**Kick-off: indoor autonomous mobile robot base**

Our customer rents robots by the week to hospitals, laboratories and electronics plants. Renters bolt their own equipment on top, drive into door frames, and send the unit back for the next renter. The firm needs a self-navigating base that takes this use and is quick to turn round at the depot. Plan for 300 a year.

**Work**
- Carry 60 kg on an equipment deck 400 to 520 mm above the floor.
- Reach 1.5 m/s. Climb, and hold on, ramps of 1 in 20. Cross bevelled door sills 10 mm high.
- Turn on the spot in a passage 900 mm wide.
- Run 13 hours on a charge, at a mean draw of 110 W.

**Limits**
- At most 800 mm long, 550 mm wide and 550 mm high, antennas included.
- At most 70 kg ready to run, without payload.
- Dry indoor use, IP20.

**People and knocks**
- Detect people over at least 220 degrees around the front. Contact anywhere across the front must also stop it.
- Stop within 1.5 m from top speed, fully loaded, on a level floor.
- No single fault may defeat a protective stop.
- A front corner that hits a post at 0.25 m/s, fully loaded, must need no repair.

**Must fit**
- Renters' equipment: M6 screws on a 50 mm square grid, and a 24 V supply of 40 W.
- The firm's charging docks: the robot backs on, and two sprung contacts, 48 mm apart, press upward. They follow flat pads between 20 and 35 mm above the floor.

**Depot**
- One person changes the battery without tools; it may weigh 25 kg.
- One technician replaces any damaged outer panel within 10 minutes, with hand tools.

## Design

## What 120 kg asks of the floor contact

I aim for 60 kg empty, so the loaded robot weighs 120 kg, or 1,177 N. A ramp of 1 in 20 takes 1,177 / 20 = 59 N. Accelerating at 1.5 m/s² takes another 180 N. With two driven wheels of 200 mm that is 120 N, or 12 N m, at each wheel.

Energy is 110 W × 13 h = 1,430 Wh. A 24 V, 60 Ah lithium iron phosphate pack holds 1,440 Wh. At 19 kg and 320 × 182 × 173 mm it is the largest thing inside, and the layout starts from it.

## Wheels, motors and battery compete for the middle

| Choice | Taken | Alternative, and why it loses |
|---|---|---|
| Axle position | Mid-length; the farthest corner is 360 mm out, so it turns in 720 mm | Axle 200 mm further back: the nose swings at 350 + 200 = 550 mm and needs 1,100 mm |
| Wheel mounting | Drives and castors all sprung | All rigid: a 10 mm sill under the front castors lifts the body 10 × 188 / 428 = 4.4 mm at the axle, and the drive wheels hang |
| Motor position | 99 mm ahead of the axle, through an offset gear case | On the axle: the battery starts 35 mm behind it at best, which puts its centre at 195 mm, behind the rear castors at 188 mm |
| Outer panels | Thermoformed | Injection moulding: nine tools for 300 sets a year |

## A gear case that is also the swing arm

Each wheel has a bought 24 V, 200 W servo motor with encoder and brake. Two spur stages give 78/18 × 84/18 = 20.2 to 1. At 3,500 rpm the robot does 1.8 m/s. The motor's 0.6 N m becomes 12 N m before losses; I rate the wheel at 10 N m, with 24 N m peak. The 12 N m case is therefore brief acceleration on a ramp; steady climbing takes 3 N m.

At peak, the second stage carries 24 / 0.042 = 571 N on teeth of module 1, 15 mm wide: 571 / (15 × 1 × 0.31) = 123 MPa, which suits case-hardened 16MnCr5. The wheel overhangs its outer bearing by 36 mm. A floor load of 225 N puts 225 × 76.5 / 40.5 = 425 N on that 6004 bearing, and about 10 MPa of bending in the 20 mm shaft.

The milled case pivots on a 12 mm pin, 150 mm ahead of the axle. A 7.9 N/mm spring over the axle presses it down, and rubber buffers end its travel at 15 mm each way. A bar 8 mm thick across the front bulkhead takes the thrust of both pivots.

## Keeping six wheels down

Four bought 75 mm castors ride on sprung plungers with 19.9 N/mm each. All springs together give 2 × 7.9 + 4 × 19.9 = 95 N/mm, so the payload sinks the robot by 589 / 95 = 6.2 mm. Each drive wheel then carries 225 N instead of 175 N, and the castors about 180 N on average instead of 60 N. The middle of the bolt grid lies 60 mm ahead of the axle, so a payload centred there tips the robot slightly, and the front castors sink about 7.6 of their 8 mm, 0.1 of it from the touch cover on the upper front panel.

With the drive wheels on a 10 mm sill, the loaded body rises 1.7 mm and the arms move 8.3 mm. With the 6.2 mm already used, that is 14.5 of 15 mm.

The pivots lie ahead of the wheels, so driving forward presses the tyres down and braking unloads them. At a friction of 0.6, a braking wheel keeps 225 / (1 + 0.6 × 100 / 150) = 161 N and grips with 96 N. The brake gives 0.5 × 20.2 / 0.1 = 101 N, so grip sets the stopping distance: 193 N on 120 kg is 1.6 m/s², or 1.0 m from 1.8 m/s, before reaction time.

The same reaction lifts the front when an empty robot accelerates hard. I estimate that the castors stay down up to 2.2 m/s², so the controller stops at 1.5.

## Seeing and feeling round the front

A bought safety scanner with a 250 degree field hangs upside down above a slot, which runs round the front and out through both side panels. Hung this way, it leaves the space below to the castors and bumper. The slot's back wall slants by 35 degrees, just behind the edge of the field.

The lower front panel rides on a steel carrier with 5 mm of travel. Four springs hold it out with 4 × 0.74 × 14 = 41 N. The guides are short and loose, so a corner blow rocks the carrier and still works that side's two switches. At each corner a rubber buffer passes heavier blows to the front castor's bracket.

The upper front panel can't move like this: the top plate stands 0.8 mm behind its lip and leaves no travel to work switches. Bare, it would strike people without stopping the robot. So its face carries a bought pressure-sensitive cover, 5 mm thick, from corner to corner and from 230 to 376 mm above the floor. In the outer 20 mm of each corner this touch cover stands up to 3 mm ahead of the bumper, and takes the first of a blow. A tall post can flatten it there: at the very corner the panel lies only 3 mm behind the bumper, which gives way by 5 mm before its buffers, so the panel must bear part of the blow.

Scanner, bumper, touch cover and stop button each act on two relay channels that are read back. Sonar pairs look forward and back.

## Deck, chassis and panels

The deck is 3 mm steel with 33 M6 clinch nuts on the 50 mm grid. If the whole payload bears on one line along its middle, the row of seven holes sees 590 × 328 / 4 = 48,400 N mm on 459 mm³, or 105 MPa. That ignores the front facet and the rear lip, which both help. The load goes down through the bay's walls and floor into the battery tunnel's walls, which carry the rear castors, the drive springs and, through the front bulkhead, the front castors.

| Pieces | Material | Process, and what it asks |
|---|---|---|
| Chassis plates, shelf, slot, top plate | Aluminium 5052-H32, mostly 3 mm | Laser and brake; 4 mm inner bends, 19 mm flange flats for rivets |
| Deck | Steel DC01 | Laser and brake, powder coat; corner seams stay unwelded |
| Bumper carrier, castor brackets | Steel S355 | Laser and brake |
| Gear cases, covers, clevises | Aluminium 6061-T6 | Milled; one case serves both sides |
| Rim halves, castor housings | Aluminium 6061-T6 | Turned |
| Gears and shafts | 16MnCr5 | Turned, teeth cut, case-hardened |
| Hubs; plungers and pivot pins | Steel C45; stainless 303 | Turned |
| Spring seats, guides, rails | Acetal | Turned, or sawn from bar |
| Outer panels | ABS, 3 mm | Formed and routed; drafts of 2 to 6 degrees |
| Seam strips | ABS sheet | Cut flat and bonded, as a formed step would lock on the tool |

Magnets hold the panels. The side panels also rest on ledges of the frame, the bumper's panel has two screws besides, and the hatch has a push latch instead.

## Leads, assembly and service

Computer, power board and motor amplifiers share one case above the battery. Its lid lifts off in place. Motor leads drop through a lined opening in the shelf, with loops for the swinging arms. Loops above the case let the top plate be lifted and unplugged. Another above the scanner lets the upper front panel come 100 mm forward, where the touch cover is unplugged.

Assembly runs upward: floor pan, tunnel walls and front bulkhead; then drives, castors and bumper; then the riveted electronics bay. The drive springs go in from above through 36 mm holes. Scanner, electronics, top and deck follow, then battery and panels.

For a battery change, the rear panel pulls off, a wing latch turns, the inner door swings, and the pack slides out on acetal rails.

## Check against the brief

| Target | Verdict |
|---|---|
| 800 × 550 × 550 mm | Met: 696 × 496 × 490 |
| 70 kg | Met: 61 |
| Deck at 400 to 520 mm | Met: 457 empty, 451 loaded |
| 60 kg payload | 105 MPa in the deck by hand; proof load to be tested |
| 1.5 m/s | Met: 1.8 |
| Ramp of 1 in 20 | Met: needs 59 N; motors give 200 N rated, brakes hold over 190 N |
| 10 mm sill | To be tested: the loaded front castors have about 0.4 mm left before their cushions, so their travel and springs must first be worked out again |
| 900 mm passage | Met: 720 |
| 13 hours | Met with a new pack, at 13.1 if it gives its full 1,440 Wh; missed with an aged one |
| 220 degrees | Met: over 240 |
| Contact across the front | To be tested from 48 to 176 mm above the floor and from 230 to 376 mm, corners included; missed below 48 mm, under the bumper's edge, in the 230 - 176 = 54 mm between, at the scanner's slot, and above 376 mm, at the front panel's rim of 382 - 376 = 6 mm and the deck's front |
| Stop in 1.5 m | 1.0 m plus reaction; to be tested |
| Single fault | Two channels, read back; to be tested by fault injection. Open for the brakes: if one fails, 96 N on 120 kg takes 2.0 m from 1.8 m/s, and how to stay within 1.5 m must be worked out before release |
| Corner hit at 0.25 m/s | To be tested, on the touch cover and the panel behind it too; for the bumper I estimate yield near 1,000 N, or 0.3 m/s |
| M6 grid, 40 W | Met: 24 V × 2 A = 48 W |
| Dock | Met: pads 48 mm apart, at 30 mm empty and about 25 with the payload centred. Not shown for a payload at the grid's rear: the rear castors then sink to their stop at 8 mm, which leaves the pads at about 21 mm, just above the lowest 20 allowed, and tolerances must be worked out |
| Battery change | Met: 19 kg, no tools |
| Panel in 10 minutes | To be tested |
| IP20 | To be tested |

The weak spots are the battery's missing reserve, three places at the front that feel no contact, the short castor travel under load, and a front that stays down only while the controller limits acceleration.

The first two miss the brief and must change before release. The battery must grow to 75 Ah, which at 80% of its capacity still gives 24 × 75 × 0.8 = 1,440 Wh. With 10 Wh to spare, and 19 × 75 / 60 = 24 of the 25 kg allowed, its aged capacity and weight must still be checked, and the larger tunnel it needs, the springs and the stopping distance worked out again. A hand in the scanner's slot, or a table top that strikes the front panel's rim or reaches over it to the deck, meets no switch, and nor does a toe under the bumper. How all three places can feel contact without hiding the scanner's view or the bolt grid, or catching on a sill, has still to be worked out. Neither change is in the model yet: it still has the 60 Ah pack with its smaller tunnel, and no switches at the slot, at the deck or under the bumper.

design.py (build123d, millimetres) builds the pieces and their assembly, and ends with product, the parts list, where each made piece names the folder of its shop programs. Its other words: bodies: what moves as one, the first standing still; joins: how the copies of a body hold; joints: a tree, each at 0 in the pose drawn; stops: copies that meet at the end of a range; couples: gears, screws, belts and cables; followers: pushed along until they touch; rolls: how it runs on the floor; springs: their two ends; cables: drawn only; order: each copy with the way it comes from, and how far; show: about six seconds of the product at work; along: threaded on before the wire is fixed; carries: the load of its use; yearly: how many are made in a year; spec: the ratings, loads, sizes and flows of such a product; drives: what moves each axis; tools: tool points with their payload; tolerances: datums, sizes and fits that matter, by piece. Part 1 of 4:

FILE: design.py
"""Indoor autonomous mobile base: two sprung drive wheels, four sprung castors, a safety scanner in a slot, light discs and a payload deck.
It faces -x. Skins, chassis and the bumper's plates are drawn in the robot's frame; every other piece stands on its own origin."""

import functools
import math

from build123d import *


# ---- Skins
SKIN, SKIN_FILLET = 3, 2.5  # wall after forming; the radius in the hollow corners of its outside
TOP, HEM, SIDE_HEM = 382, 48, 50  # top of the body; lower edges of end and side skins
SIDE_Y, LAND_Y, LAND, LAND_DRAFT = 240, 239.6, 8, 2  # the side skins; the short flats in which the end skins finish
SLOT_LOW, SLOT_HIGH, BUMPER_TOP = 178, 224, 176
BAND_LOW, SEAM_GAP, DOOR_HALF = 334, 1.5, 128
SEAM_R, SEAM_X, SEAM_Z = 385, 229, 202  # the bowed edges of the side skins: radius and waist
GROOVE, BUMPER_GROOVE = 11, 14  # from there to the end skins
STRIP_Y, STRIP_LAP = 236.4, 6  # the groove's floor is a bonded strip, as a formed joggle would lock on the tool
PACKER_T = 4  # the bumper's strips lie deeper, and clear the side skins when it rocks
EDGE_R, LIP, BUMPER_LIP, LIP_DRAFT = 5, 11, 26, 4
LIP_LAP, LEDGES = 3, ((-178, -150), (55, 106))  # side skins and hatch hang by their lips on two ledges of the frame
# An end's plan at three heights: z, nose x, crease x, crease y
FRONT = ((224, 340, 280, 195), (303, 335, 275, 192), (382, 324, 265, 187))
BUMPER = ((48, 344, 286, 188), (112, 349, 290, 192), (176, 350, 291, 194))
REAR = ((48, 338, 290, 201), (200, 346, 296, 205), (382, 334, 283, 196))
DISC_Z, DISC_R, DISC_SKIRT = 201, 89, 8
CONE_R, CONE_H, BOWL_R, BOWL_FLOOR_R, BOWL_DEPTH = 140, 7.5, 102, 93, 7
RAMP_X, RAMP_DEPTH, RAMP_ANGLE, SLOT_DRAFT = -101, 29, 29, 3  # the slot runs out into the bowl over a ramp
HATCH_X, HATCH_SLANT, HATCH_R, HATCH_ROOM = 84, 30, 30, 3.5  # the top plate leaves its lip room to be pushed in
NOTCH_HALF, NOTCH_H = 116, 9  # the door skin clears the dock's tongue
# Sonar recesses: half width, lower and upper edge, corner radius, the floor's distance from the middle
FRONT_RECESS, REAR_RECESS, RECESS_DRAFT = (126, 10, 81, 30, 334), (114, 342, 368, 12, 324), 6
SONAR_W, SONAR_H, SONAR_R, SONAR_DEPTH = 20, 20, 4, 10
FRONT_SONARS, REAR_SONARS = ((61, 90), 62), ((61, 90), 355)  # places across, height
TOUCH_T, TOUCH_PLUG = 5, (12, 20, 335)  # the pressure-sensitive cover of the front skin, and its socket: size, reach behind the cover, height

# ---- Deck and top
DECK_TOP, DECK_SLOPE, DECK_FOOT, DECK_T = 457, 56, 24, 3
DECK_LIP = (292, 21)  # a flange stiffens the open rear: width and depth
DECK_FRONT, DECK_REAR, DECK_NOSE_HALF, DECK_HALF = -247, 120, 70, 164  # its flat top; the corners run at 45 degrees
PORT_D, PORT_Z, PORT_XS = 44, 413, [-137 + 73 * k for k in range(4)]
GRID, GRID_X = 50, -60  # equipment is screwed to a grid of M6 nuts
PANEL_X, PANEL_SIZE, PANEL_T = 212, (96, 280), 1  # its outline and the rear switches
STOP_AT, KEY_AT = (204, -62), (180, 124)
PAYLOAD_AT = (85, 77)  # the payload's socket, a hand's reach inside the deck's open rear
BUTTONS = {"On": (195, 44), "Off": (195, 85), "Brake": (235, -88), "Call": (218, -2)}
ANTENNA_X, ANTENNA_Y, ANTENNA_H = 165, 152, 108

# ---- Chassis of riveted aluminium sheet
PLATE, BEND_R, FLANGE, FLANGE_HOLE = 3, 4, 19, 17  # a flange's flat, and its holes from the web's far face
BEND = PLATE + BEND_R
EDGE_BREAK = 0.3  # the cut edges of deck, plates and chassis that a hand meets are broken by this much before coating
RIVET_HOLE, CLINCH_HOLE = 5, {3: 4.2, 4: 5.4, 5: 6.4, 6: 8.7}
RIVET_HEAD, RIVET_SINK, SINK_POINT = 10.1, (10.5, 0.2), 118  # the frame's 4.8 rivets have the 120 degree head of ISO 15978, sunk until its crown lies under the top plate
CLEAR, LOOSE = {3: 3.4, 4: 4.5, 5: 5.5, 6: 6.6}, {3: 3.6}  # clearance holes to ISO 273, medium and coarse
FLOOR_Z, LINER_Z, SHELF_Z, FRAME_Z = 40, 180, 228, TOP - 2 * PLATE  # undersides
WALL_Y, WALL_FLANGE_Y, BULKHEAD_X, DOOR_X = 100, 162, -174, 286  # the battery tunnel, and the faces that close it
WALL_OUT, BULKHEAD_BACK, SHELF_TOP, FLOOR_TOP = WALL_Y + PLATE, BULKHEAD_X + PLATE, SHELF_Z + PLATE, FLOOR_Z + PLATE
BAY_Y, BAY_FRONT, BAY_REAR, SHELF_HALF = 174, -213, 252, 222  # the electronics bay
LINER_R, LINER_Y, VEE_X, VEE_Y, VEE_ANGLE, VEE_LENGTH = 328, 232, -212, 72, 35, 167  # the slot's floor, and its back wall behind the scanner's 250 degrees
MAGNET_D, MAGNET_H, STRIKE_T, TAB_W = 20, 5, 1.5, 32
HATCH_LATCH, HATCH_LATCH_REACH, LATCH_HOLE = (151, 353), 9, 10.2
LATCH_GAP, LATCH_RIM_T, HATCH_PUSH = 4, 0.6, 1.8  # the 10 x 40 push latch seats that far behind the shut hatch, on a spacer, and lets go after that push
CORNER_Z, CORNER_XS = 104, (232, 272)  # the brackets that carry the low magnets behind the rear castors
SERVICE_PANEL, SERVICE_PITCH, SERVICE_WAY_Z = (82, 16), 50, 348  # the latch's tab also carries both sockets, close behind the hatch: its width, and its reach below them
RAIL, RAIL_X, RAIL_Y, RAIL_Z, RAIL_PITCH, RAIL_RAMP = (290, 20, 8), 115, 70, 192, 120, 30
BATTERY_FRONT, BATTERY_SIZE, SOCKET_Z = -48, (320, 182, 173), 188
FLOAT_Y, FLOAT_BUSH, FUNNEL = 32, (9, 12, 1), 2.5  # the battery's socket gives 1.5 each way on two rubber bushes (hole, flange, its thickness), and its mouth is a funnel
FLOAT_WASHER = (16, 1.5)  # clamped to each bush's steel sleeve, it backs the socket against the plug's push
DOOR_HALF_WIDTH, DOOR_LOW, DOOR_HIGH, HINGE_ZS, LATCH_AT, DOOR_SWING = 95, 92, 222, (122, 192), (78, 155), 120
CONTACT_X, CONTACT_Y, CONTACT, BLOCK, STUD, TERMINAL = 225, 24, (90, 24, 2), (130, 96, 8), 22, (0.8, 19)  # terminal: thickness, reach
STUD_D, SLEEVE_D, SLEEVE_HOLE, WAVE_T = 4, 7, 7.2, 0.5  # contact, brass sleeve, terminal, spring washer and nut are clamped metal on metal

# ---- Drives but for the tyres. z runs outward from the gear case's inner face, and -x toward the pivot
AXLE_Z, CASE_Y, TRACK, TRAVEL = 100, 114, 396, 15
TYRE_W, RIM_D, RIM_FLANGE, RIM_HALF, RIM_WEB, RIM_WALL, RIM_PCD, SIPES = 50, 100, 112, 18, 4, 4, 50, 56
MODULE, PINION_TEETH, FIRST_TEETH, SECOND_TEETH, BACKLASH = 1, 18, 78, 84, 0.06
LAY_X = -MODULE * (PINION_TEETH + SECOND_TEETH) / 2
MOTOR_X = LAY_X - MODULE * (PINION_TEETH + FIRST_TEETH) / 2
PIVOT_X, PIVOT_D, LUG_R, BUSH = -150, 12, 12, (14, 12, 20)  # bush: outside, length, flange
PIN_PLAY, PIN_FLANGE, KEEPER_X = 0.025, (30, 3), PIVOT_X - 10.5  # the pin is f7, for the bushes and the clevis's H7; one screw keeps it in and still
CASE_FLOOR, CASE_H, CASE_WALL, COVER_T, BOSS_D, BOSS_TOP = 12, 42, 9, 11, 54, 63
CAVITY = ((0, 45), (LAY_X, 42), (MOTOR_X, 26))  # x and radius
PAD_Y, PAD_W, TAIL_X, TAIL_HALF, END_PLAY = 58, 34, 70, 8, 0.2
BEARINGS = {"6000": (10, 26, 8), "6002": (15, 32, 9), "6004": (20, 42, 12)}
SEAL, SEAL_TRACK, SEAL_LEAD = (20, 35, 7), 19.92, (0.9, 2.5)  # the track is h11, so that the bearing passes over it; its lead-in is 20 degrees
FIRST_AT, SECOND_AT, PINION_AT = (14, 24), (25, 40), (13, 25)
SHOULDER_Z, THRUST_RING = 66, (22, 1.5)  # a hardened ring spreads the steel hub's clamp from the shaft's narrow shoulder
HUB_Z, HUB_L, HUB_D, HUB_FLANGE, HUB_BORE, WHEEL_Z = SHOULDER_Z + THRUST_RING[1], 26.5, 30, (66, 8), 16, TRACK / 2 - CASE_Y
FIRST_BORE, SECOND_BORE, RETAINER_T = 12, 20, 4
PRESS, JOURNAL, SEAT_PLAY = 0.03, 0.005, 0.01  # interference of gears and dowels, and of the inner rings (k5); the outer rings slide in their seats (H7)
# Shafts as (diameter, end); keys to DIN 6885 as (width, length, middle, depth in the shaft, depth in the hub)
LAYSHAFT = ((10 + JOURNAL, CASE_FLOOR), (FIRST_BORE + PRESS, FIRST_AT[1]), (MODULE * (PINION_TEETH + 2), CASE_H - 1), (13, CASE_H), (10 + JOURNAL, CASE_H + 8))
OUTPUT_SHAFT = ((15 + JOURNAL, CASE_FLOOR), (19, SECOND_AT[0]), (SECOND_BORE + PRESS, SECOND_AT[1]), (25, CASE_H), (20 + JOURNAL, CASE_H + 12), (SEAL_TRACK, SHOULDER_Z),
                (HUB_BORE - 0.04, HUB_Z + HUB_L - 1))
FIRST_KEY, SECOND_KEY, HUB_KEY, MOTOR_KEY = (4, 10, 18.5, 2.5, 1.8), (6, 14, 32.5, 3.5, 2.8), (5, 20, 79, 3, 2.3), (2, 10, 19, 1.2, 1)
MOTOR_D, MOTOR_L, MOTOR_FLANGE, MOTOR_PILOT, MOTOR_PCD, MOTOR_SHAFT, MOTOR_COLLAR = 70, 56, 5, 22, 80, 8, 10  # the flange is square, and as wide as the body
MOTOR_PEAK_AMPS = 25
TAIL_D, TAIL_END, GLAND_ZS, GLAND_H = 65, -108, (-46, -94), 6  # brake and encoder lie in the motor's tail
CLEVIS_EAR, CLEVIS_HALF, CLEVIS_WEB, CLEVIS_SCREW, CLEVIS_PLAY = 9.5, 15, 5, 8.5, 0.15
SEAT_D, SEAT_T, SPIGOT_D, SPIGOT_H, SPRING_Y, SPRING_SCREW = 32, 3, 23, 11, CASE_Y + CASE_H / 2, 28
BEAM = (340, 2 * CLEVIS_HALF, 8)  # a bar across the bulkhead takes the wheels' thrust from the clevises
BUFFER, BUFFER_GAP, STOP_BRACKET_XS = 15, 22.5, (-14, 30)
SWING = math.degrees(math.asin(TRAVEL / -PIVOT_X))

# ---- Castors on sprung plungers
CASTOR_D, CASTOR_W, CASTOR_H, TRAIL = 75, 25, 100, 25
CASTOR_TRAVEL, CASTOR_DROOP, STOP_WASHER = 8, 2.5, (30, 1.5)  # up and down from the empty robot's ride height
STOP_SCREW = (10, 1.5, 16, 3)  # head across and high, length, key
CASTOR_REACH, FRONT_CASTOR_Y, REAR_CASTOR_X = 66, 104, 188
BRACKET_Z, BRACKET_HALF, BRACKET_TOP, BRACKET_NOSE, BRACKET_SCREW_Y, BRACKET_SCREW_ZS, LIP_HOLE_Y = 116, 36, 170, 40, 52, (135, 161), 14
HOUSING_D, HOUSING_FLANGE, HOUSING_PCD, HOUSING_TOP, HOUSING_BORE = 40, (62, 8), 52, 163.5, 31
PLUNGER_FOOT, PLUNGER_FLATS, PLUNGER_STEP, PLUNGER_PLAY, CUSHION_T = (40, 5), 36, 125, 0.04, 2
# A lined bush at each end of the housing, 48 over both, so that the plunger doesn't cock on a sill: bore, outside, length, and the upper one's flange
LOWER_BUSH, UPPER_BUSH, UPPER_FLANGE = (30, 34, 10), (20, 23, 10), (30, 1.5)
HOUSING_Z, BRACKET_FACE = CASTOR_H + PLUNGER_FOOT[1] + CUSHION_T + CASTOR_TRAVEL, BRACKET_Z + PLATE
CASTOR_SPRING_TOP, PLUNGER_TOP = HOUSING_TOP - UPPER_BUSH[2] - UPPER_FLANGE[1], HOUSING_TOP + CASTOR_DROOP

# ---- Bumper mechanism
BUMPER_TRAVEL, SWITCH_STROKE, MOUNT_X = 5, 7, BULKHEAD_X - CASTOR_REACH - BRACKET_NOSE - PLATE
BUMPER_GAP = BUFFER + BUMPER_TRAVEL
CARRIER_X, CARRIER_ZS, CARRIER_TAB_W = MOUNT_X - BUMPER_GAP - PLATE, (96, 156), 52
BUMPER_Z, GUIDE_Y, GUIDE_DZ, SWITCH_Y, SWITCH_DZ, BUMPER_STOP_Y = 126, 48, 16, 26, 13, 66
CORNER_BUFFER, CORNER_BUFFER_Y = (20, 6, 12), 133  # across, stud and its length; a blow at a corner goes through it into the castor's bracket
CARRIER_HALF, CARRIER_FLANGE, MOUNT_HALF = 140, 16, 145
GUIDE_PIN, GUIDE_D, GUIDE_BORE, GUIDE_FLANGE, GUIDE_SPIGOT = (8, 25), 12, 8.6, (18, 2), 3

# Coil springs: wire, outside, active coils, free length, fitted length
# The empty robot floats on all six, and its castors stay down up to 2.2 m/s2 and over a sill of 15 under the drive wheels; the controller accelerates at 1.5 m/s2 at most
DRIVE_SPRING = (3.2, 30, 7, 84, SHELF_TOP - AXLE_Z - PAD_Y - 2 * SEAT_T)  # 7.9 N/mm: a wheel carries 175 N, and 225 N with the payload
CASTOR_SPRING = (3, 27, 3, 30, CASTOR_SPRING_TOP - PLUNGER_STEP)  # 19.9 N/mm: a castor carries 60 N, and the payload sinks it by 6
BUMPER_SPRING = (1, 15, 5, 34, BUMPER_GAP)

# ---- Sensors and electronics but for the scanner's window
SCANNER_X, SCANNER_Z, SCANNER_SIZE, SCANNER_NECK = -266, 158, (106, 102, 152), 226
SPEAKER_X, SPEAKER_Y, SPEAKER_W, SPEAKER_PITCH = -250, 98, 52, 42
LIGHT_D, LIGHT_RING_W, LIGHT_RING_T, LIGHT_PLUG, LIGHT_PLUG_HOLE, BOARD_T = 169, 10, 10, 50, 26, 1.6
CORE_T, CORE_FRONT, CORE_REAR, CORE_HALF, CORE_H, CORE_SCREW_XS, CORE_SIDE = 1.5, -110, 170, 106, 82, (-92, 152), (-65, 125)
# Boards: length, width, and their screws' distance from the edges
AMPLIFIER, POWER_BOARD, SONAR_BOARD, COMPUTER = (64, 96, 4), (86, 190, 5), (70, 60, 4), (102, 146, 4)
# Where their keyed plugs stand
AMPLIFIER_PLUGS = {"Motor rail": (-25, -7), "Motor": (-24, -25), "Brake": (26, -2), "Bus": (10, 43), "Feedback": (27.5, 27)}
POWER_PLUGS = {"Battery": (-25, -81), "Left rail": (3.5, -48), "Right rail": (20.5, -48), "Charger": (-33, -15), "Controls": (-37.5, 68), "Bumper": (-37.5, 40),
               "Payload": (29.5, -9.5), "Scanner": (37.5, 36), "Lights": (37.5, 59), "Computer": (37.5, 74), "Sonar": (24, 30), "Computer CAN": (8, 79), "Joystick": (24, 79),
               "Left bus": (-20.5, 88), "Right bus": (4.5, 88), "Battery data": (24.5, 88)}
SONAR_PLUGS = {"Line": (-18, 25), "Receiver 1": (-20, -24.5), "Receiver 2": (-8, -24.5), "Sender 1": (8, -24.5), "Sender 2": (20, -24.5)}
COMPUTER_PORTS = {"Audio": (-26, 60), "Supply": (-10, 60), "CAN": (3, 60), "Scanner": (-26, -60), "Ethernet": (-8, -60), "left antenna": (16, -60), "right antenna": (16, 60)}
# Sockets in the core's end walls: shell width and height, pitch of the screws. No plug fits another's socket, but for the two motors'
D_SUBS = {"Motor": (38.4, 7.9, 47), "Scanner": (24.7, 7.9, 33.3), "Lights": (16.3, 7.9, 25), "Sonar": (16.3, 7.9, 25)}  # shells B, A and E to IEC 60807
LATCHING = {"Supply": (30, 14, 39), "Charger": (24, 12, 33), "Bumper": (22, 10, 31), "Speakers": (10, 10, 19), "Controls": (26, 10, 35), "Service": (30, 10, 39), "Payload": (14, 10, 23)}
SHELLS, D_SUB_WINDOW, POST_H = {**D_SUBS, **LATCHING}, (4.2, 3.5), 5  # a D-sub's window is that much larger than its shell, for mounting from the rear
SOCKETS = {"left motor": ("Motor", -1, -70, 294), "scanner": ("Scanner", -1, 0, 294), "right motor": ("Motor", -1, 70, 294),
           "lights": ("Lights", 1, -72, 294), "sonar": ("Sonar", 1, 72, 294),
           "battery": ("Supply", -1, -69, 270), "charger": ("Charger", -1, -23, 270), "bumper": ("Bumper", -1, 23, 270), "speakers": ("Speakers", -1, 69, 270),
           "controls": ("Controls", 1, 24, 294), "service": ("Service", 1, -24, 294), "payload": ("Payload", 1, 48, 270)}
PLUG_L, SOCKET_L = 26, 12
# Cable ways: middle and size
SHELF_WAY, BULKHEAD_WAY, WAY_R = ((-156, 0), (56, 176)), ((0, 157), (62, 18)), 8
BAY_WINDOW_XS, BAY_WINDOW_Z, BAY_WINDOW, BAY_WINDOW_R = (-115, 15), 299.5, (110, 79), 15  # the light discs' leads leave by the rear ones
WAY_D, WAY_BORE, SMALL_WAY_D, ANTENNA_WAY_Z = 25, 19, 12, 274  # leads are threaded from the core by their small ends: the scanner's M12 plug, the touch cover's M8 plug, spade receptacles, XH plugs
FRONT_WAYS, REAR_WAYS = ((-SPEAKER_Y, 277), (SPEAKER_Y, 277), (0, 335)), ((-72, 272), (72, 272))

# ---- Helpers
SIDES = (-1, 1)
UP, DOWN, AHEAD, ASTERN = (0, 0, 1), (0, 0, -1), (-1, 0, 0), (1, 0, 0)
ON = (Align.CENTER, Align.CENTER, Align.MIN)


def sin(angle):
    return math.sin(math.radians(angle))


def cos(angle):
    return math.cos(math.radians(angle))


def tan(angle):
    return math.tan(math.radians(angle))


def circle(d, *angles, at=(0, 0)):
    return [(at[0] + d / 2 * cos(a), at[1] + d / 2 * sin(a)) for a in angles]


def mirror_y(shape):
    return shape.mirror(Plane.XZ)


def seat(at, out):
    """The face on which a fastener bears; z points out of the work."""
    return Plane(at, z_dir=out)


def behind(seats, stack):
    """The far side of a stack, where a nut sits."""
    return [Plane(s.origin - s.z_dir * stack, x_dir=s.x_dir, z_dir=-s.z_dir) for s in seats]


def placed(places, seats):
    return [Plane(p.location * s.location) for p in places for s in seats]


def holes(seats, d, depth, start=0):
    """Holes in the part that is being built, from start to depth below each seat."""
    add([Solid.make_cylinder(d / 2, depth - start + 1, s.offset(-depth - 0.5)) for s in seats], mode=Mode.SUBTRACT)


def bore(spots, d, low, high):
    add([Solid.make_cylinder(d / 2, high - low, Plane((x, y, low))) for x, y in spots], mode=Mode.SUBTRACT)


def blind(seats, d, depth, drill=None, beyond=0, point=140):
    """Blind holes of a depth, with the drill's run beyond it and its point."""
    r = (drill or d) / 2
    outline = [(0, 1), (d / 2, 1), (d / 2, -depth), (r, -depth), (r, -depth - beyond), (0, -depth - beyond - r * tan(90 - point / 2))]
    hole = Solid.revolve(Face(Wire.make_polygon([(x, 0, z) for x, z in dict.fromkeys(outline)])), 360, Axis.Z)
    add([s.location * hole for s in seats], mode=Mode.SUBTRACT)


PITCH = {3: 0.5, 4: 0.7, 5: 0.8, 6: 1, 12: 1.75}


def tapped(seats, d, depth):
    blind(seats, d, depth, round(d - PITCH[d], 1), 2.5 * PITCH[d])


def countersunk(seats, d, head):
    add([Solid.make_cone(0.1, head / 2 + 0.5, head / 2 + 0.4, s.offset(0.1 - head / 2)) for s in seats], mode=Mode.SUBTRACT)
    holes(seats, d, PLATE)


def turned(*outline):
    """Revolves (radius, z) corners about z, in the part that is being built."""
    revolve(Face(Wire.make_polygon([(r, 0, z) for r, z in dict.fromkeys(outline)])), axis=Axis.Z)


def stepped(start, steps, chamfer=0.5):
    """The outside of a shaft as (radius, z) corners, from its steps (diameter, end), with a lead-in at both ends."""
    ends = [start, *(z for _, z in steps)]
    (r0, z0), *middle, (r1, z1) = [(d / 2, z) for (d, _), span in zip(steps, zip(ends, ends[1:])) for z in span]
    return [(r0 - chamfer, z0), (r0, z0 + chamfer), *middle, (r1, z1 - chamfer), (r1 - chamfer, z1)]


def hollow(start, steps, chamfer=0.5):
    """A bore likewise."""
    (r0, z0), *middle, (r1, z1) = stepped(start, steps, chamfer)
    return [(r0 + 2 * chamfer, z0), *middle, (r1 + 2 * chamfer, z1)]


def led_in(outline, k, across, along):
    """The outline with a lead-in at its k-th corner, a shoulder's edge; the sizes are signed, and count from that corner."""
    r, z = outline[k]
    corners = [(r + across, z), (r, z + along)]
    return [*outline[:k], *(corners if along > 0 else corners[::-1]), *outline[k + 1:]]


def mouths(seats, d, size):
    """Lead-ins at the mouths of holes, in the part that is being built."""
    add([Solid.make_cone(d / 2 - 0.2, d / 2 + size, size + 0.2, s.offset(-size - 0.2)) for s in seats], mode=Mode.SUBTRACT)


def rings(*layers):
    """A round bought part from layers of (outside, bore, from, to)."""
    with BuildPart() as part:
        for outside, inside, low, high in layers:
            turned((inside / 2, low), (outside / 2, low), (outside / 2, high), (inside / 2, high))
    return part.part


def polygon(*corners, radius=0):
    face = Face(Wire.make_polygon(corners))
    return face.fillet_2d(radius, face.vertices()) if radius else face


def span(x0, x1, y0, y1, radius=0):
    return polygon((x0, y0), (x1, y0), (x1, y1), (x0, y1), radius=radius)


def way_outline(size, grow=0, r=WAY_R):
    return span(*[side * (length / 2 + grow) for length in size for side in SIDES], r + grow)


def sheet(plane, outline, t=PLATE, mode=Mode.ADD):
    """A flat of sheet, on the plane of its underside."""
    for face in outline.faces():
        add(Solid.extrude(plane.location * face, plane.z_dir * t), mode=mode)
    return plane


def flange(plane, a, b, angle, leg=FLANGE, t=PLATE, r=BEND_R):
    """Bends a flange off the edge from a to b, which has the sheet on its right; leg is its length or its outline. Gives the leg's plane: x along the edge, y outward."""
    start, end = plane.from_local_coords(a), plane.from_local_coords(b)
    edge, width = Plane(start, x_dir=end - start, z_dir=plane.z_dir), (end - start).length
    axis = Axis(edge.from_local_coords((0, 0, t + r if angle > 0 else -r)), edge.x_dir * math.copysign(1, angle))
    add(Solid.revolve(edge.location * polygon((0, 0, 0), (width, 0, 0), (width, 0, t), (0, 0, t)), abs(angle), axis))
    turn = lambda v: v.rotate(Axis((0, 0, 0), axis.direction), abs(angle))
    bent = Plane(axis.position + turn(start - axis.position), x_dir=edge.x_dir, z_dir=turn(edge.z_dir))
    if not isinstance(leg, Face):
        leg = span(0, width, 0, leg)
        leg = leg.fillet_2d(t, leg.vertices().group_by(Axis.Y)[-1])
    return sheet(bent, leg, t)


def tab(plane, target, gap, root=45, width=TAB_W, beyond=10):
    """Bends a tab off a flat, so that its outer face lies gap before the target, a plane on a skin's inside."""
    point, normal = plane.to_local_coords(target.origin + target.z_dir * gap), plane.to_local_coords(plane.origin + target.z_dir)
    out, way = -Vector(normal.X, normal.Y).normalized(), math.copysign(1, point.Z)
    along = (Vector(0, 0, way) - normal * normal.Z * way).normalized()
    angle, length = out.get_angle(along), (point.Z - PLATE * (way < 0)) / along.Z
    foot = point - along * length - out * BEND * tan(angle / 2)
    edge = Plane(plane.from_local_coords((foot.X, foot.Y)), x_dir=plane.from_local_coords((out.Y, -out.X)) - plane.origin, z_dir=plane.z_dir)
    sheet(edge, span(-width / 2 - 4, width / 2 + 4, -3, 60), mode=Mode.SUBTRACT)
    sheet(edge, span(-width / 2, width / 2, -root, 0))
    flange(edge, (-width / 2, 0), (width / 2, 0), way * angle, length - BEND * tan(angle / 2) + beyond)


# ---- Skins, thermoformed
def seam_x(z, groove=0):
    """Half the side skin's length at height z, or where an end skin begins."""
    return SEAM_X - SEAM_R + math.sqrt((SEAM_R + groove) ** 2 - (z - SEAM_Z) ** 2)


def groove_of(rows):
    return BUMPER_GROOVE if rows is BUMPER else GROOVE


def way_of(rows):
    return 1 if rows is REAR else -1


def plan_points(rows, z, inset):
    """Half an end's plan at height z, inset from the outside: open end, corner, crease and nose."""
    _, nose, x, y = (sum(r[k] * math.prod((z - o[0]) / (r[0] - o[0]) for o in rows if o is not r) for r in rows) for k in range(4))
    radius, edge = (y ** 2 + (nose - x) ** 2) / 2 / (nose - x), seam_x(z, groove_of(rows))
    line = [(edge + s, LAND_Y - s * tan(LAND_DRAFT)) for s in (-40, LAND)] + [(x, y), (x + y, y - (x - nose + radius))]
    inward = [Vector(b[1] - a[1], a[0] - b[0]).normalized() for a, b in zip(line, line[1:])]
    points = [Vector(p) + (m + n) * inset / (1 + m.dot(n)) for p, m, n in zip(line, [inward[0], *inward], inward)]
    return [(way_of(rows) * p.X, p.Y) for p in (*points, Vector(nose - inset, 0))]


def plan_wire(rows, z, inset):
    end, corner, crease, nose = [Vector(x, y, z) for x, y in plan_points(rows, z, inset)]
    back, ahead = (end - corner).normalized(), (crease - corner).normalized()
    reach = max(EDGE_R - inset, 2) / tan(back.get_angle(ahead) / 2)
    half = [Edge.make_line(end, corner + back * reach), Edge.make_tangent_arc(corner + back * reach, -back, corner + ahead * reach), Edge.make_line(corner + ahead * reach, crease)]
    far = lambda p: Vector(p.X, -p.Y, z)
    return Wire([Edge.make_line(far(end), end), *half, Edge.make_three_point_arc(crease, nose, far(crease)), *map(mirror_y, half[::-1])])


def lip_opening(rows, z, lip, below, above):
    return Solid.extrude(Face(plan_wire(rows, z, lip)).translate((0, 0, -below)), (0, 0, below + above))


def end_loft(rows, low, high, inset):
    return Solid.make_loft([plan_wire(rows, low + (high - low) * k / 6, inset) for k in range(7)])


def curl_height(lip):
    """How far below its inner edge a lip begins to curl in."""
    return EDGE_R * cos(LIP_DRAFT) + (lip - EDGE_R * (1 - sin(LIP_DRAFT))) * tan(LIP_DRAFT)


@functools.cache
def end_body(rows, low, high, wall, low_lip=0, high_lip=0):
    """An end of the robot as a solid, wall inside its outside. An edge with a lip curls in; a plain one runs on."""
    radius, turn = EDGE_R - wall, 90 - LIP_DRAFT
    starts = [z - way * (curl_height(lip) if lip else -20) for z, way, lip in ((low, -1, low_lip), (high, 1, high_lip))]
    parts = [end_loft(rows, *starts, wall)]
    for z, way, lip in zip(starts, (-1, 1), (low_lip, high_lip)):
        if lip:
            steps = [(z + way * radius * sin(turn * k / 4), EDGE_R - radius * cos(turn * k / 4)) for k in range(5)]
            tip = (steps[-1][0] + way * lip * tan(LIP_DRAFT), steps[-1][1] + lip)
            parts += [Solid.make_loft([plan_wire(rows, *s) for s in sections]) for sections in (steps, (steps[-1], tip))]
    return parts[0].fuse(*parts[1:]) if parts[1:] else parts[0]


def seam_drum(way, groove):
    """All that lies on the side skin's side of a seam."""
    return Solid.make_cylinder(SEAM_R + groove, 600, Plane((way * (SEAM_X - SEAM_R), -300, SEAM_Z), z_dir=(0, 1, 0)))


def recess(rows, sizes, wall):
    """The room of a sonar recess, grown by wall."""
    half, low, high, corner, floor = sizes
    way = way_of(rows)
    with BuildPart() as room:
        for x in (floor - 35, floor + 25):
            grow = wall + (x - floor + 15) * tan(RECESS_DRAFT)
            with BuildSketch(Plane.YZ.offset(way * x)):
                with Locations((0, (low + high) / 2)):
                    RectangleRounded(2 * (half + grow), high - low + 2 * grow, corner + grow)
        loft(ruled=True)
        Cylinder(floor - wall, 2 * TOP + 40, rotation=(0, 0, 90), mode=Mode.SUBTRACT)
        fillet([e for e in room.edges() if abs(math.hypot((e @ 0.5).X, (e @ 0.5).Y) - floor + wall) < 0.01], SKIN_FILLET + wall)
    return room.part


def recessed(body, room, radius):
    """The body less a recess, whose mouth is rounded."""
    with BuildPart() as part:
        add(body)
        add(room, mode=Mode.SUBTRACT)
        mouth = [e for e in part.edges(Select.LAST) if body.shell().distance_to(e @ 0.5) < 0.01 and room.shell().distance_to(e @ 0.5) < 0.01 and (e @ 0.5).Z > HEM - 15]
        fillet(mouth, radius)
    return part.part


def sonar_seats(rows):
    """Where the sonar units sit: on the floor of their recess, looking outward."""
    (across, z), floor = (FRONT_SONARS, FRONT_RECESS[4]) if rows is BUMPER else (REAR_SONARS, REAR_RECESS[4])
    spots = [Vector(way_of(rows) * math.sqrt(floor ** 2 - y ** 2), s * y) for s in (-1, 1) for y in across]
    return [Plane((p.X, p.Y, z), x_dir=(-p.Y, p.X, 0), z_dir=p) for p in spots]


def sonar_window(seat):
    """A window, routed along x, that lets the slanted unit through."""
    lean = abs(seat.z_dir.Y)
    middle = seat.origin - seat.z_dir * SKIN / 2
    return middle.Y, middle.Z, SONAR_W * math.sqrt(1 - lean ** 2) + SONAR_DEPTH * lean / 2 + 0.6, SONAR_H + 0.6


def end_solid(wall, rows, low, high, low_lip=0, high_lip=0, sonar=None):
    body = end_body(rows, low, high, wall, low_lip, high_lip)
    return recessed(body, recess(rows, sonar, wall), EDGE_R - wall) if sonar else body


def end_skin(rows, low, high, low_lip=0, high_lip=0, sonar=None):
    with BuildPart() as skin:
        add(end_solid(0, rows, low, high, low_lip, high_lip, sonar))
        add(end_solid(SKIN, rows, low, high, low_lip, high_lip, sonar), mode=Mode.SUBTRACT)
        for z, lip in ((low, low_lip), (high, high_lip)):
            if lip:
                add(lip_opening(rows, z, lip, 8, 8), mode=Mode.SUBTRACT)
        add(seam_drum(way_of(rows), groove_of(rows)), mode=Mode.SUBTRACT)
        with Locations((0, 0, (low + high) / 2 + (bool(high_lip) - bool(low_lip)) / 2)):
            Box(800, 600, high - low + bool(high_lip) + bool(low_lip), mode=Mode.INTERSECT)
        for y, z, w, h in map(sonar_window, sonar_seats(rows) if sonar else []):
            with BuildSketch(Plane.YZ):
                with Locations((y, z)):
                    RectangleRounded(w, h, SONAR_R)
            extrude(amount=way_of(rows) * 400, mode=Mode.SUBTRACT)
    return skin.part


def make_front_skin():
    with BuildPart() as skin:
        add(end_skin(FRONT, SLOT_HIGH, TOP, LIP, LIP))
        holes([TOUCH_SEAT], TOUCH_PLUG[0] + 0.5, 5, -2)
    return skin.part


def make_bumper_skin():
    with BuildPart() as skin:
        add(end_skin(BUMPER, HEM, BUMPER_TOP, 0, BUMPER_LIP, FRONT_RECESS))
        holes(bumper_screw_seats(), 4.5, 5)
    return skin.part


def make_rear_band():
    return end_skin(REAR, BAND_LOW, TOP, 0, LIP, REAR_RECESS)


@functools.cache
def lower_rear():
    return end_skin(REAR, HEM, BAND_LOW - SEAM_GAP)


def make_left_corner_skin():
    with BuildPart() as skin:
        add(lower_rear())
        split(bisect_by=Plane.XZ.offset(DOOR_HALF + SEAM_GAP))
    return skin.part


def make_right_corner_skin():
    with BuildPart() as skin:
        add(mirror_y(make_left_corner_skin()))
    return skin.part


def door_notch():
    with BuildSketch(Plane.YZ) as notch:
        with Locations((0, HEM + NOTCH_H - 20)):
            RectangleRounded(2 * NOTCH_HALF, 40, 14)
    return notch.sketch


def make_door_skin():
    with BuildPart() as skin:
        add(lower_rear())
        Box(800, 2 * DOOR_HALF, 800, mode=Mode.INTERSECT)
        extrude(door_notch(), amount=400, mode=Mode.SUBTRACT)
    return skin.part


# Each strip: its skin, its lower and upper edge, and how far it reaches under the side skin. The band's stops short, so that the hatch can be pushed in beside it
STRIPS = {"front": (FRONT, SLOT_HIGH + 6, TOP - 6, 5), "bumper": (BUMPER, HEM + 1, BUMPER_TOP - 8, 6), "band": (REAR, BAND_LOW, TOP - 6, -0.8), "corner": (REAR, HEM + 1, BAND_LOW - SEAM_GAP, 5)}


def seam_strip(rows, low, high, under, t=SKIN):
    """Flat, with y the height in the robot."""
    with BuildPart() as strip:
        with BuildSketch():
            with Locations((way_of(rows) * (SEAM_X - SEAM_R), SEAM_Z)):
                Circle(SEAM_R + groove_of(rows) + STRIP_LAP)
                Circle(SEAM_R - under, mode=Mode.SUBTRACT)
            with Locations((way_of(rows) * SEAM_X, (low + high) / 2)):
                Rectangle(200, high - low, mode=Mode.INTERSECT)
        extrude(amount=t)
    return strip.part


def make_bumper_packer():
    return seam_strip(*STRIPS["bumper"][:3], -BUMPER_GROOVE, PACKER_T)


def make_front_strip():
    return seam_strip(*STRIPS["front"])


def make_bumper_strip():
    return seam_strip(*STRIPS["bumper"])


def make_band_strip():
    return seam_strip(*STRIPS["band"])


def make_corner_strip():
    return seam_strip(*STRIPS["corner"])


@functools.cache
def side_core():
    """The left side as a solid, one edge radius inside its outside: a slab with its top lip, the cone, the bowl and the slot."""
    face, back, middle = -SIDE_Y + EDGE_R, -SIDE_Y + 50, (SLOT_LOW + SLOT_HIGH) / 2
    with BuildPart() as slot:
        for depth in (-10, RAMP_DEPTH + 12):
            with BuildSketch(Plane.XZ.offset(SIDE_Y - depth)):
                with Locations((RAMP_X + EDGE_R / cos(RAMP_ANGLE) - depth * tan(RAMP_ANGLE), middle)):
                    RectangleRounded(250, SLOT_HIGH - SLOT_LOW + 2 * (EDGE_R - depth * tan(SLOT_DRAFT)), EDGE_R + SKIN_FILLET, align=(Align.MAX, Align.CENTER))
        loft(ruled=True)
    with BuildPart() as core:
        with BuildSketch(Plane.YZ):
            crest = lambda y: TOP - EDGE_R + (y + SIDE_Y - LIP + LIP_LAP) * tan(LIP_DRAFT)
            Polygon((face, SIDE_HEM - 20), (back, SIDE_HEM - 24), (back, crest(back)), (face, crest(face)), align=None)
        extrude(amount=SEAM_X + 20, both=True)
        shift = EDGE_R * tan(math.degrees(math.atan2(CONE_H + BOWL_DEPTH, BOWL_R - BOWL_FLOOR_R)) / 2)
        rim, floor = (BOWL_R + shift, face - CONE_H + 0.4), (BOWL_FLOOR_R + shift, face + BOWL_DEPTH)
        with Locations(Plane.XZ.offset(-face) * Pos(0, DISC_Z)):
            Cylinder(CONE_R, 2 * BOWL_DEPTH + 10, mode=Mode.SUBTRACT)
        with BuildSketch(Plane.XY.offset(DISC_Z)) as half:
            Polygon((0, floor[1] + 5), (0, floor[1]), floor, rim, (CONE_R, face), (CONE_R, floor[1] + 5), align=None)
            fillet(half.vertices().sort_by_distance(floor)[0], EDGE_R + SKIN_FILLET)
        revolve(axis=Axis((0, 0, DISC_Z), (0, 1, 0)))
        add(slot, mode=Mode.SUBTRACT)
    return core.part


@functools.cache
def side_solid(wall):
    return side_core().solid().offset_3d([], EDGE_R - wall, kind=Kind.ARC)


def side_outline():
    with BuildSketch(Plane.XZ) as outline:
        with Locations((0, SIDE_HEM)):
            Rectangle(600, TOP + 2 - SIDE_HEM, align=(Align.CENTER, Align.MIN))
        for way in (-1, 1):
            with Locations((way * (SEAM_X - SEAM_R), SEAM_Z)):
                Circle(SEAM_R, mode=Mode.INTERSECT)
    return outline.sketch


def hatch_outline(grow):
    low = BAND_LOW - grow
    with BuildSketch(Plane.XZ) as outline:
        slant = lambda z: (HATCH_X - grow / cos(HATCH_SLANT) + (TOP - z) * tan(HATCH_SLANT), z)
        Polygon(slant(low), (SEAM_X + 20, low), (SEAM_X + 20, TOP + 10), slant(TOP + 10), align=None)
        fillet(outline.vertices().group_by(Axis.Y)[0].sort_by(Axis.X)[0], HATCH_R + grow)
    return outline.sketch


@functools.cache
def side_shell():
    with BuildPart() as skin:
        add(side_solid(0))
        add(side_solid(SKIN), mode=Mode.SUBTRACT)
        extrude(Plane.XZ.offset(SIDE_Y - RAMP_DEPTH).location * Plane.XZ.location.inverse() * side_outline(), amount=50, mode=Mode.INTERSECT)
        with Locations((0, -SIDE_Y + LIP, TOP)):
            Box(600, 100, 20, align=(Align.CENTER, Align.MIN, Align.CENTER), mode=Mode.SUBTRACT)
        holes(light_screw_seats(), 3.4, SKIN)
        holes([seat((0, -SIDE_Y + BOWL_DEPTH, DISC_Z + LIGHT_PLUG), (0, -1, 0))], LIGHT_PLUG_HOLE, SKIN)
    return skin.part


def make_left_side_skin():
    with BuildPart() as skin:
        add(side_shell())
        extrude(hatch_outline(SEAM_GAP), amount=300, mode=Mode.SUBTRACT)
    return skin.part


def make_right_side_skin():
    with BuildPart() as skin:
        add(mirror_y(side_shell()))
    return skin.part


def make_hatch():
    with BuildPart() as hatch:
        add(side_shell())
        extrude(hatch_outline(0), amount=300, mode=Mode.INTERSECT)
    return hatch.part


def disc_body(wall, height):
    """The disc cover, wall inside its outside, whose face lies at z = 0."""
    with BuildPart() as body:
        with BuildSketch(Plane.XZ) as half:
            radius = lambda z: DISC_R - wall - (z + DISC_SKIRT) * tan(SLOT_DRAFT)
            Polygon((0, -wall), (0, -height), (radius(-height), -height), (radius(-wall), -wall), align=None)
            fillet(half.vertices().group_by(Axis.Y)[-1].sort_by(Axis.X)[-1], SKIN + 0.5 - wall)
        revolve(axis=Axis.Z)
    return body.part


def make_disc_cover():
    with BuildPart() as cover:
        add(disc_body(0, DISC_SKIRT))
        add(disc_body(SKIN, DISC_SKIRT + 5), mode=Mode.SUBTRACT)
    return cover.part


# ---- Where the skins' magnets sit
def skin_point(rows, y, z, inset=SKIN):
    _, corner, crease, nose = map(Vector, plan_points(rows, z, inset))
    if abs(y) > crease.Y:
        return Vector(crease.X + (corner.X - crease.X) * (abs(y) - crease.Y) / (corner.Y - crease.Y), y, z)
    radius = (crease - nose).length ** 2 / 2 / abs(nose.X - crease.X)
    return Vector(nose.X - way_of(rows) * (radius - math.sqrt(radius ** 2 - y ** 2)), y, z)


def skin_seat(rows, y, z):
    """A plane on an end skin's inside, facing in."""
    at = skin_point(rows, y, z)
    normal = (skin_point(rows, y + 1, z) - skin_point(rows, y - 1, z)).cross(skin_point(rows, y, z + 1) - skin_point(rows, y, z - 1)).normalized() * -way_of(rows)
    return seat(at + normal * 0.15, normal)


def side_seat(side, x, z):
    return seat((x, side * (SIDE_Y - SKIN), z), (0, -side, 0))


def bumper_screw_seats():
    """On the bumper's lip, in notches of the slot's floor."""
    inset = BUMPER_LIP - 7
    points = [skin_point(BUMPER, side * 60, BUMPER_TOP, inset) - Vector(0, 0, (BUMPER_LIP - inset) * tan(LIP_DRAFT)) for side in SIDES]
    return [seat(p + Vector(0, 0, 0.02), Vector(p.X, p.Y).normalized() * tan(LIP_DRAFT) + Vector(UP)) for p in points]


# Each magnet: the skin, the sheet that carries it, and its place on the skin
MAGNETS = [
    *[("Front skin", "Top frame", skin_seat(FRONT, side * 115, 352)) for side in SIDES],
    *[("Front skin", "Shelf", skin_seat(FRONT, side * 160, 254)) for side in SIDES],
    *[("Bumper skin", "Bumper carrier", skin_seat(BUMPER, side * 168, BUMPER_Z)) for side in SIDES],
    *[("Rear band", "Top frame", skin_seat(REAR, side * y, 353)) for side in SIDES for y in (155, 213)],
    *[(f"{hand} corner skin", holder, skin_seat(REAR, side * y, z)) for hand, side in zip(("Left", "Right"), SIDES)
      for holder, y, z in (("Shelf", 148, 275), (f"{hand} corner bracket", 184, 130), ("Shelf", 219, 275))],
    *[(f"{hand} side skin", holder, side_seat(side, x, z)) for hand, side in zip(("Left", "Right"), SIDES)
      for holder, x, z in (("Top frame", -120, 353), ("Top frame", 25, 355), ("Front bulkhead", -149, 140), (f"{hand} corner bracket", 203, 130))],
    *[("Door skin", "Shelf", skin_seat(REAR, side * 85, 275)) for side in SIDES],
    ("Door skin", "Battery door", skin_seat(REAR, 0, 69)),
]
HATCH_SEAT = side_seat(-1, *HATCH_LATCH)
TOUCH_SEAT = seat(skin_point(FRONT, 0, TOUCH_PLUG[2], 0), AHEAD)


def magnet_tabs(name, plane, *sizes):
    for _, holder, target in MAGNETS:
        if holder == name:
            tab(plane, target, STRIKE_T + MAGNET_H, *sizes)


# ---- Where the sub-assemblies stand
DRIVES = [Plane((0, side * CASE_Y, AXLE_Z), x_dir=ASTERN, z_dir=(0, side, 0)) for side in SIDES]
MOTORS = [Plane(d.location * Location((MOTOR_X, 0, 0), (0, 0, turn))) for d, turn in zip(DRIVES, (0, 180))]
ROTORS = [Plane(d.location * Location((MOTOR_X, 0, 0), (0, 0, 180 / PINION_TEETH))) for d in DRIVES]
LAYSHAFTS = [Plane(d.location * Pos(LAY_X, 0, 0)) for d in DRIVES]
WHEELS = [Plane(d.location * Rot(0, 0, 180 / SECOND_TEETH)) for d in DRIVES]
CASTORS = [*[Plane((BULKHEAD_X - CASTOR_REACH, side * FRONT_CASTOR_Y, 0), x_dir=AHEAD) for side in SIDES],
           *[Plane((REAR_CASTOR_X, side * (WALL_OUT + CASTOR_REACH), 0), x_dir=(0, side, 0)) for side in SIDES]]
FORKS = [Plane(Location(c.origin + Vector(0, 0, CASTOR_H), (0, 0, math.degrees(math.atan2(c.origin.Y, c.origin.X) - math.acos(-TRAIL / c.origin.length))))) for c in CASTORS]
LIGHTS = [Plane((0, side * (SIDE_Y - BOWL_DEPTH), DISC_Z), x_dir=(-side, 0, 0), z_dir=(0, side, 0)) for side in SIDES]
RAILS = [*[Plane((RAIL_X, side * RAIL_Y, FLOOR_TOP)) for side in SIDES], *[Plane((RAIL_X, side * WALL_Y, RAIL_Z), x_dir=ASTERN, z_dir=(0, -side, 0)) for side in SIDES]]
STOP_BRACKETS = [Plane((TAIL_X, side * WALL_OUT, AXLE_Z), x_dir=ASTERN, z_dir=(0, side, 0)) for side in SIDES]
SPRING_PLATES = [Plane((0, side * SPRING_Y, SHELF_TOP)) for side in SIDES]
CONTACTS = [Plane((CONTACT_X, side * CONTACT_Y, FLOOR_Z - BLOCK[2]), x_dir=ASTERN, z_dir=DOWN) for side in SIDES]
STANDOFF, LONG_STANDOFF = 10, 16
CORE_BOARD_Z = SHELF_TOP + STANDOFF
AMPLIFIERS = [Plane((-70, side * 51, CORE_BOARD_Z), x_dir=AHEAD, z_dir=UP) for side in SIDES]
POWER_PLACE, COMPUTER_PLACE = Plane((11, 0, CORE_BOARD_Z)), Plane((112, 0, CORE_BOARD_Z))
SONAR_BOARDS = [Plane((BULKHEAD_BACK - LONG_STANDOFF, 0, 118), x_dir=(0, -1, 0), z_dir=AHEAD), Plane((BAY_REAR - PLATE + STANDOFF, 0, 296), x_dir=(0, 1, 0), z_dir=ASTERN)]
SOCKET_PLACES = {name: Plane((CORE_FRONT if way < 0 else CORE_REAR, y, z), x_dir=(0, way, 0), z_dir=(way, 0, 0)) for name, (_, way, y, z) in SOCKETS.items()}
SERVICE_PLACES = [seat(HATCH_SEAT.offset(HATCH_LATCH_REACH).origin + Vector(side * SERVICE_PITCH / 2, 0, 0), (0, -1, 0)) for side in SIDES]
SERVICE_WAYS = [seat((s.origin.X, -BAY_Y - PLATE, SERVICE_WAY_Z), (0, -1, 0)) for s in SERVICE_PLACES]
SWITCH_PLACES = [seat((MOUNT_X + PLATE, i * SWITCH_Y, BUMPER_Z + j * SWITCH_DZ), ASTERN) for i in SIDES for j in SIDES]
GUIDES = [seat((MOUNT_X, i * GUIDE_Y, BUMPER_Z + j * GUIDE_DZ), AHEAD) for i in SIDES for j in SIDES]
BUMPER_BUFFERS = [seat((MOUNT_X, side * BUMPER_STOP_Y, BUMPER_Z), AHEAD) for side in SIDES]
CORNER_BUFFERS = [seat((CARRIER_X + PLATE, side * CORNER_BUFFER_Y, BUMPER_Z), ASTERN) for side in SIDES]
ANTENNAS = [Plane((ANTENNA_X, side * ANTENNA_Y, TOP)) for side in SIDES]
ANTENNA_WAY, PAYLOAD_PLACE = seat((CORE_REAR, 0, ANTENNA_WAY_Z), ASTERN), seat((*PAYLOAD_AT, TOP), UP)
SHELF_WAY_PLACE, BULKHEAD_WAY_PLACE = Plane((*SHELF_WAY[0], SHELF_Z)), Plane((BULKHEAD_X, *BULKHEAD_WAY[0]), x_dir=(0, 1, 0), z_dir=ASTERN)
BAY_WAY_PLACES = [Plane((BAY_WINDOW_XS[1], side * BAY_Y, BAY_WINDOW_Z), x_dir=ASTERN, z_dir=(0, side, 0)) for side in SIDES]
SPEAKERS = [Plane((SPEAKER_X, side * SPEAKER_Y, SHELF_TOP)) for side in SIDES]
HINGE_LEAF, HINGE_PIN = 1.5, Vector(DOOR_X + PLATE + 4, -WALL_Y + 1)
HINGES = [Plane(HINGE_PIN + Vector(0, 0, z)) for z in HINGE_ZS]
LATCH_PLACE = Plane((DOOR_X + PLATE, *LATCH_AT), x_dir=(0, 1, 0), z_dir=ASTERN)
DOOR_BUFFERS = [seat((DOOR_X, 25, z), AHEAD) for z in (120, 195)]
BATTERY_SOCKET = Plane((BATTERY_FRONT - PLATE, 0, SOCKET_Z), x_dir=(0, 1, 0), z_dir=AHEAD)


# ---- Where the fasteners sit
def on_vee(side, along, back):
    """A point of the slot's slanted back wall: along it from its corner, and back from its face."""
    return (VEE_X + along * sin(VEE_ANGLE) + back * cos(VEE_ANGLE), side * (VEE_Y + along * cos(VEE_ANGLE) - back * sin(VEE_ANGLE)))


def corner_holes(board):
    length, width, edge = board
    return [(i * (length / 2 - edge), j * (width / 2 - edge)) for i in SIDES for j in ((-1, 0, 1) if width > 150 else SIDES)]


def board_seats(places, board):
    return placed(places, [seat((x, y, BOARD_T), UP) for x, y in corner_holes(board)])


def light_screw_seats(places=LIGHTS[:1]):
    return placed(places, [seat((x, y, -SKIN), DOWN) for x, y in circle(LIGHT_D - LIGHT_RING_W, 45, 135, 225, 315)])


def socket_screw_seats(kinds):
    return [s for name, (kind, *_) in SOCKETS.items() if kind in kinds for s in placed([SOCKET_PLACES[name]], [seat((side * SHELLS[kind][2] / 2, 0, 0), UP) for side in SIDES])]


BAY_HOLE_Y, BAY_ZS = BAY_Y + FLANGE_HOLE, (SHELF_TOP + 30, FRAME_Z - 30)
BRACKET_SEATS = [seat((PLATE - CASTOR_REACH, side * BRACKET_SCREW_Y, z), ASTERN) for side in SIDES for z in BRACKET_SCREW_ZS]
CASTOR_SCREWS = placed(CASTORS, BRACKET_SEATS)
STOP_SEATS = [seat((0, side * 26, PLATE), UP) for side in SIDES]
HINGE_SEATS = [[seat((HINGE_LEAF - 4, y, side * 14), ASTERN) for side in SIDES] for y in (-1 - FLANGE_HOLE, 14)]

RIVETS = {
    "Floor rivet": [seat((x, side * (WALL_OUT + PLATE), FLOOR_Z + FLANGE_HOLE), (0, side, 0)) for side in SIDES for x in (-30, 30, 115, 148, 228, 265)],
    "Bulkhead rivet": [*[seat((BULKHEAD_X, side * (WALL_OUT - FLANGE_HOLE), z), AHEAD) for side in SIDES for z in (78, 125, 160)],
                       *[seat((BULKHEAD_X, side * 22, FLOOR_Z + FLANGE_HOLE), AHEAD) for side in SIDES]],
    "Battery stop rivet": [seat((BATTERY_FRONT - FLANGE_HOLE, side * WALL_OUT, z), (0, side, 0)) for side in SIDES for z in (165, 205)],
    "Stop bracket rivet": placed(STOP_BRACKETS, STOP_SEATS),
    "Corner bracket rivet": [seat((x, side * (WALL_OUT + PLATE), CORNER_Z + PLATE - FLANGE_HOLE), (0, side, 0)) for side in SIDES for x in (CORNER_XS[0] + 8, CORNER_XS[1] - 8)],
    "Bay floor rivet": [*[seat((x, side * BAY_HOLE_Y, SHELF_Z), DOWN) for side in SIDES for x in (-195, -75, 75, 225)],
                        *[seat((x, y, SHELF_Z), DOWN) for x, ys in ((BAY_FRONT + FLANGE_HOLE, (-145, -30, 30, 145)), (BAY_REAR - FLANGE_HOLE, (-60, 60))) for y in ys]],
    "Bay corner rivet": [seat((x, side * (BAY_Y + PLATE), z), (0, side, 0)) for side in SIDES for x in (BAY_FRONT + FLANGE_HOLE, BAY_REAR - FLANGE_HOLE) for z in BAY_ZS],
    "Slot floor rivet": [seat((*on_vee(side, along, FLANGE_HOLE), LINER_Z), DOWN) for side in SIDES for along in (70, 150)],
    "Slot wall rivet": [seat((*on_vee(side, along, FLANGE_HOLE), SHELF_TOP), UP) for side in SIDES for along in (52, 118)],
    "Shelf rivet": [seat((x, side * 140, SHELF_TOP), UP) for side in SIDES for x in (-88, 60, 130, 205)],
}
HINGE_RIVETS = [placed(HINGES, seats) for seats in HINGE_SEATS]
FRAME_RIVETS = [*[seat((x, side * BAY_HOLE_Y, FRAME_Z + PLATE), UP) for side in SIDES for x in (-190, -28, 130, 230)],
                *[seat((BAY_FRONT + FLANGE_HOLE, side * 80, FRAME_Z + PLATE), UP) for side in SIDES]]
DECK_SCREWS = [seat((x, side * BAY_HOLE_Y, TOP + DECK_T), UP) for side in SIDES for x in PORT_XS]
TOP_SCREWS = [seat((x, side * y, TOP), UP) for side in SIDES for x, y in ((-228, 150), (141, 212), (282, 95))]
GRID_SEATS = [seat((GRID_X + i * GRID, j * GRID, DECK_TOP), UP) for i in range(-3, 4) for j in range(-2, 3) if i > -3 or abs(j) < 2]
RAIL_SEATS = [seat((k * RAIL_PITCH, 0, -PLATE), DOWN) for k in (-1, 0, 1)]
RAIL_SCREWS = placed(RAILS, RAIL_SEATS)
CLEVIS_ZS = (-1 - CLEVIS_PLAY - CLEVIS_EAR, CASE_H + 1 + CLEVIS_PLAY + CLEVIS_EAR)
CLEVIS_SEATS = [seat((BULKHEAD_BACK, side * CLEVIS_SCREW, z), AHEAD) for side in SIDES for z in (CLEVIS_ZS[0] + CLEVIS_EAR / 2, CLEVIS_ZS[1] - CLEVIS_EAR / 2)]
CLEVIS_SCREWS = [s.offset(PLATE + BEAM[2]) for s in placed(DRIVES, CLEVIS_SEATS)]
BEAM_SCREWS = [seat((BULKHEAD_X - BEAM[2], side * (WALL_OUT - FLANGE_HOLE), AXLE_Z), AHEAD) for side in SIDES]
COVER_SPOTS = [p for (x, r), angle in zip(CAVITY, (40, 95, 135)) for p in circle(2 * r + CASE_WALL, angle, -angle, at=(x, 0))]
DOWEL_SPOTS = [(CAVITY[0][1] + CASE_WALL / 2, 0), (MOTOR_X - CAVITY[2][1] - CASE_WALL / 2, 0)]
JACK_SPOTS = [circle(2 * r + CASE_WALL, angle, at=(x, 0))[0] for (x, r), angle in zip(CAVITY[::2], (20, 200))]  # two of its own screws jack the cover off
MOTOR_SPOTS = circle(MOTOR_PCD, 45, 135, 225, 315)
MOTOR_SEATS, MOTOR_THREAD = [seat((MOTOR_X + x, y, 0), DOWN) for x, y in MOTOR_SPOTS], (4, 8.2)
KEEPER_SEAT, KEEPER_THREAD = seat((KEEPER_X, 0, CLEVIS_ZS[1]), UP), (4, 6.2)
RIM_SPOTS, HOUSING_SPOTS = circle(RIM_PCD, 45, 135, 225, 315), circle(HOUSING_PCD, 45, 135, 225, 315)
PAD_SEATS = [seat((0, side * PAD_Y, CASE_H / 2), (0, side, 0)) for side in SIDES]
SPRING_SEATS = [*[seat((0, side * SPRING_Y, AXLE_Z + PAD_Y), UP) for side in SIDES], *behind(SPRING_PLATES, 0)]
SPRING_PLATE_SEATS = [seat((side * SPRING_SCREW, 0, PLATE), UP) for side in SIDES]
SPRING_PLATE_SCREWS = placed(SPRING_PLATES, SPRING_PLATE_SEATS)
BUFFER_Y = TAIL_HALF + BUFFER_GAP + BUFFER
BUFFER_SEATS = [seat((0, side * BUFFER_Y, SPRING_Y - WALL_OUT), (0, -side, 0)) for side in SIDES]
BUFFERS = placed(STOP_BRACKETS, BUFFER_SEATS)
HOUSING_SEATS = [seat((x, y, BRACKET_Z), DOWN) for x, y in HOUSING_SPOTS]
LIP_SEATS = [seat((BRACKET_NOSE + PLATE, side * LIP_HOLE_Y, BRACKET_Z + FLANGE_HOLE + 1), ASTERN) for side in SIDES]
MOUNT_SCREWS = placed(CASTORS[:2], LIP_SEATS)
SCANNER_SCREWS = [seat((BAY_FRONT + PLATE, side * 36, z), ASTERN) for side in SIDES for z in (258, 298)]
SPEAKER_SEATS = [seat((i * SPEAKER_PITCH / 2, j * SPEAKER_PITCH / 2, 2), UP) for i in SIDES for j in SIDES]
SPEAKER_SCREWS = placed(SPEAKERS, SPEAKER_SEATS)
CORE_SCREWS = [seat((x, side * (CORE_HALF + 12), SHELF_TOP + 2 * CORE_T), UP) for side in SIDES for x in CORE_SCREW_XS]  # through the lid's feet and the tray's
CORE_BOARD_SCREWS = [*board_seats(AMPLIFIERS, AMPLIFIER), *board_seats([POWER_PLACE], POWER_BOARD), *board_seats([COMPUTER_PLACE], COMPUTER)]
SONAR_BOARD_SCREWS = board_seats(SONAR_BOARDS, SONAR_BOARD)
BLOCK_SCREWS = [seat((CONTACT_X + i * 56, j * 38, FLOOR_TOP), UP) for i in SIDES for j in SIDES]
STUD_SEATS = [seat((side * STUD, 0, CONTACT[2]), DOWN) for side in SIDES]
STUDS = placed(CONTACTS, STUD_SEATS)
FLOATS = placed([BATTERY_SOCKET], [seat((side * FLOAT_Y, 0, 0), UP) for side in SIDES])
FLOAT_WASHERS = [s.offset(3 + FLOAT_BUSH[2]) for s in FLOATS]
BATTERY_SOCKET_SCREWS = [s.offset(FLOAT_WASHER[1]) for s in FLOAT_WASHERS]


# ---- Chassis
def rivet_holes(*names):
    holes([s for name in names for s in RIVETS[name]], RIVET_HOLE, 2 * PLATE)


def plan_outline(z, inset, half):
    """The robot's plan at height z, inset from the end skins and cut off at a half width."""
    with BuildSketch() as plan:
        with BuildLine():
            (_, *front), (_, *rear) = plan_points(FRONT, z, inset), plan_points(REAR, z, inset)
            for side in SIDES:
                Polyline(*[(x, side * y) for x, y in (front[1], front[0], rear[0], rear[1])])
            for _, (x, y), nose in (front, rear):
                ThreePointArc((x, -y), nose, (x, y))
        make_face()
        Rectangle(800, 2 * half, mode=Mode.INTERSECT)
    return plan.sketch
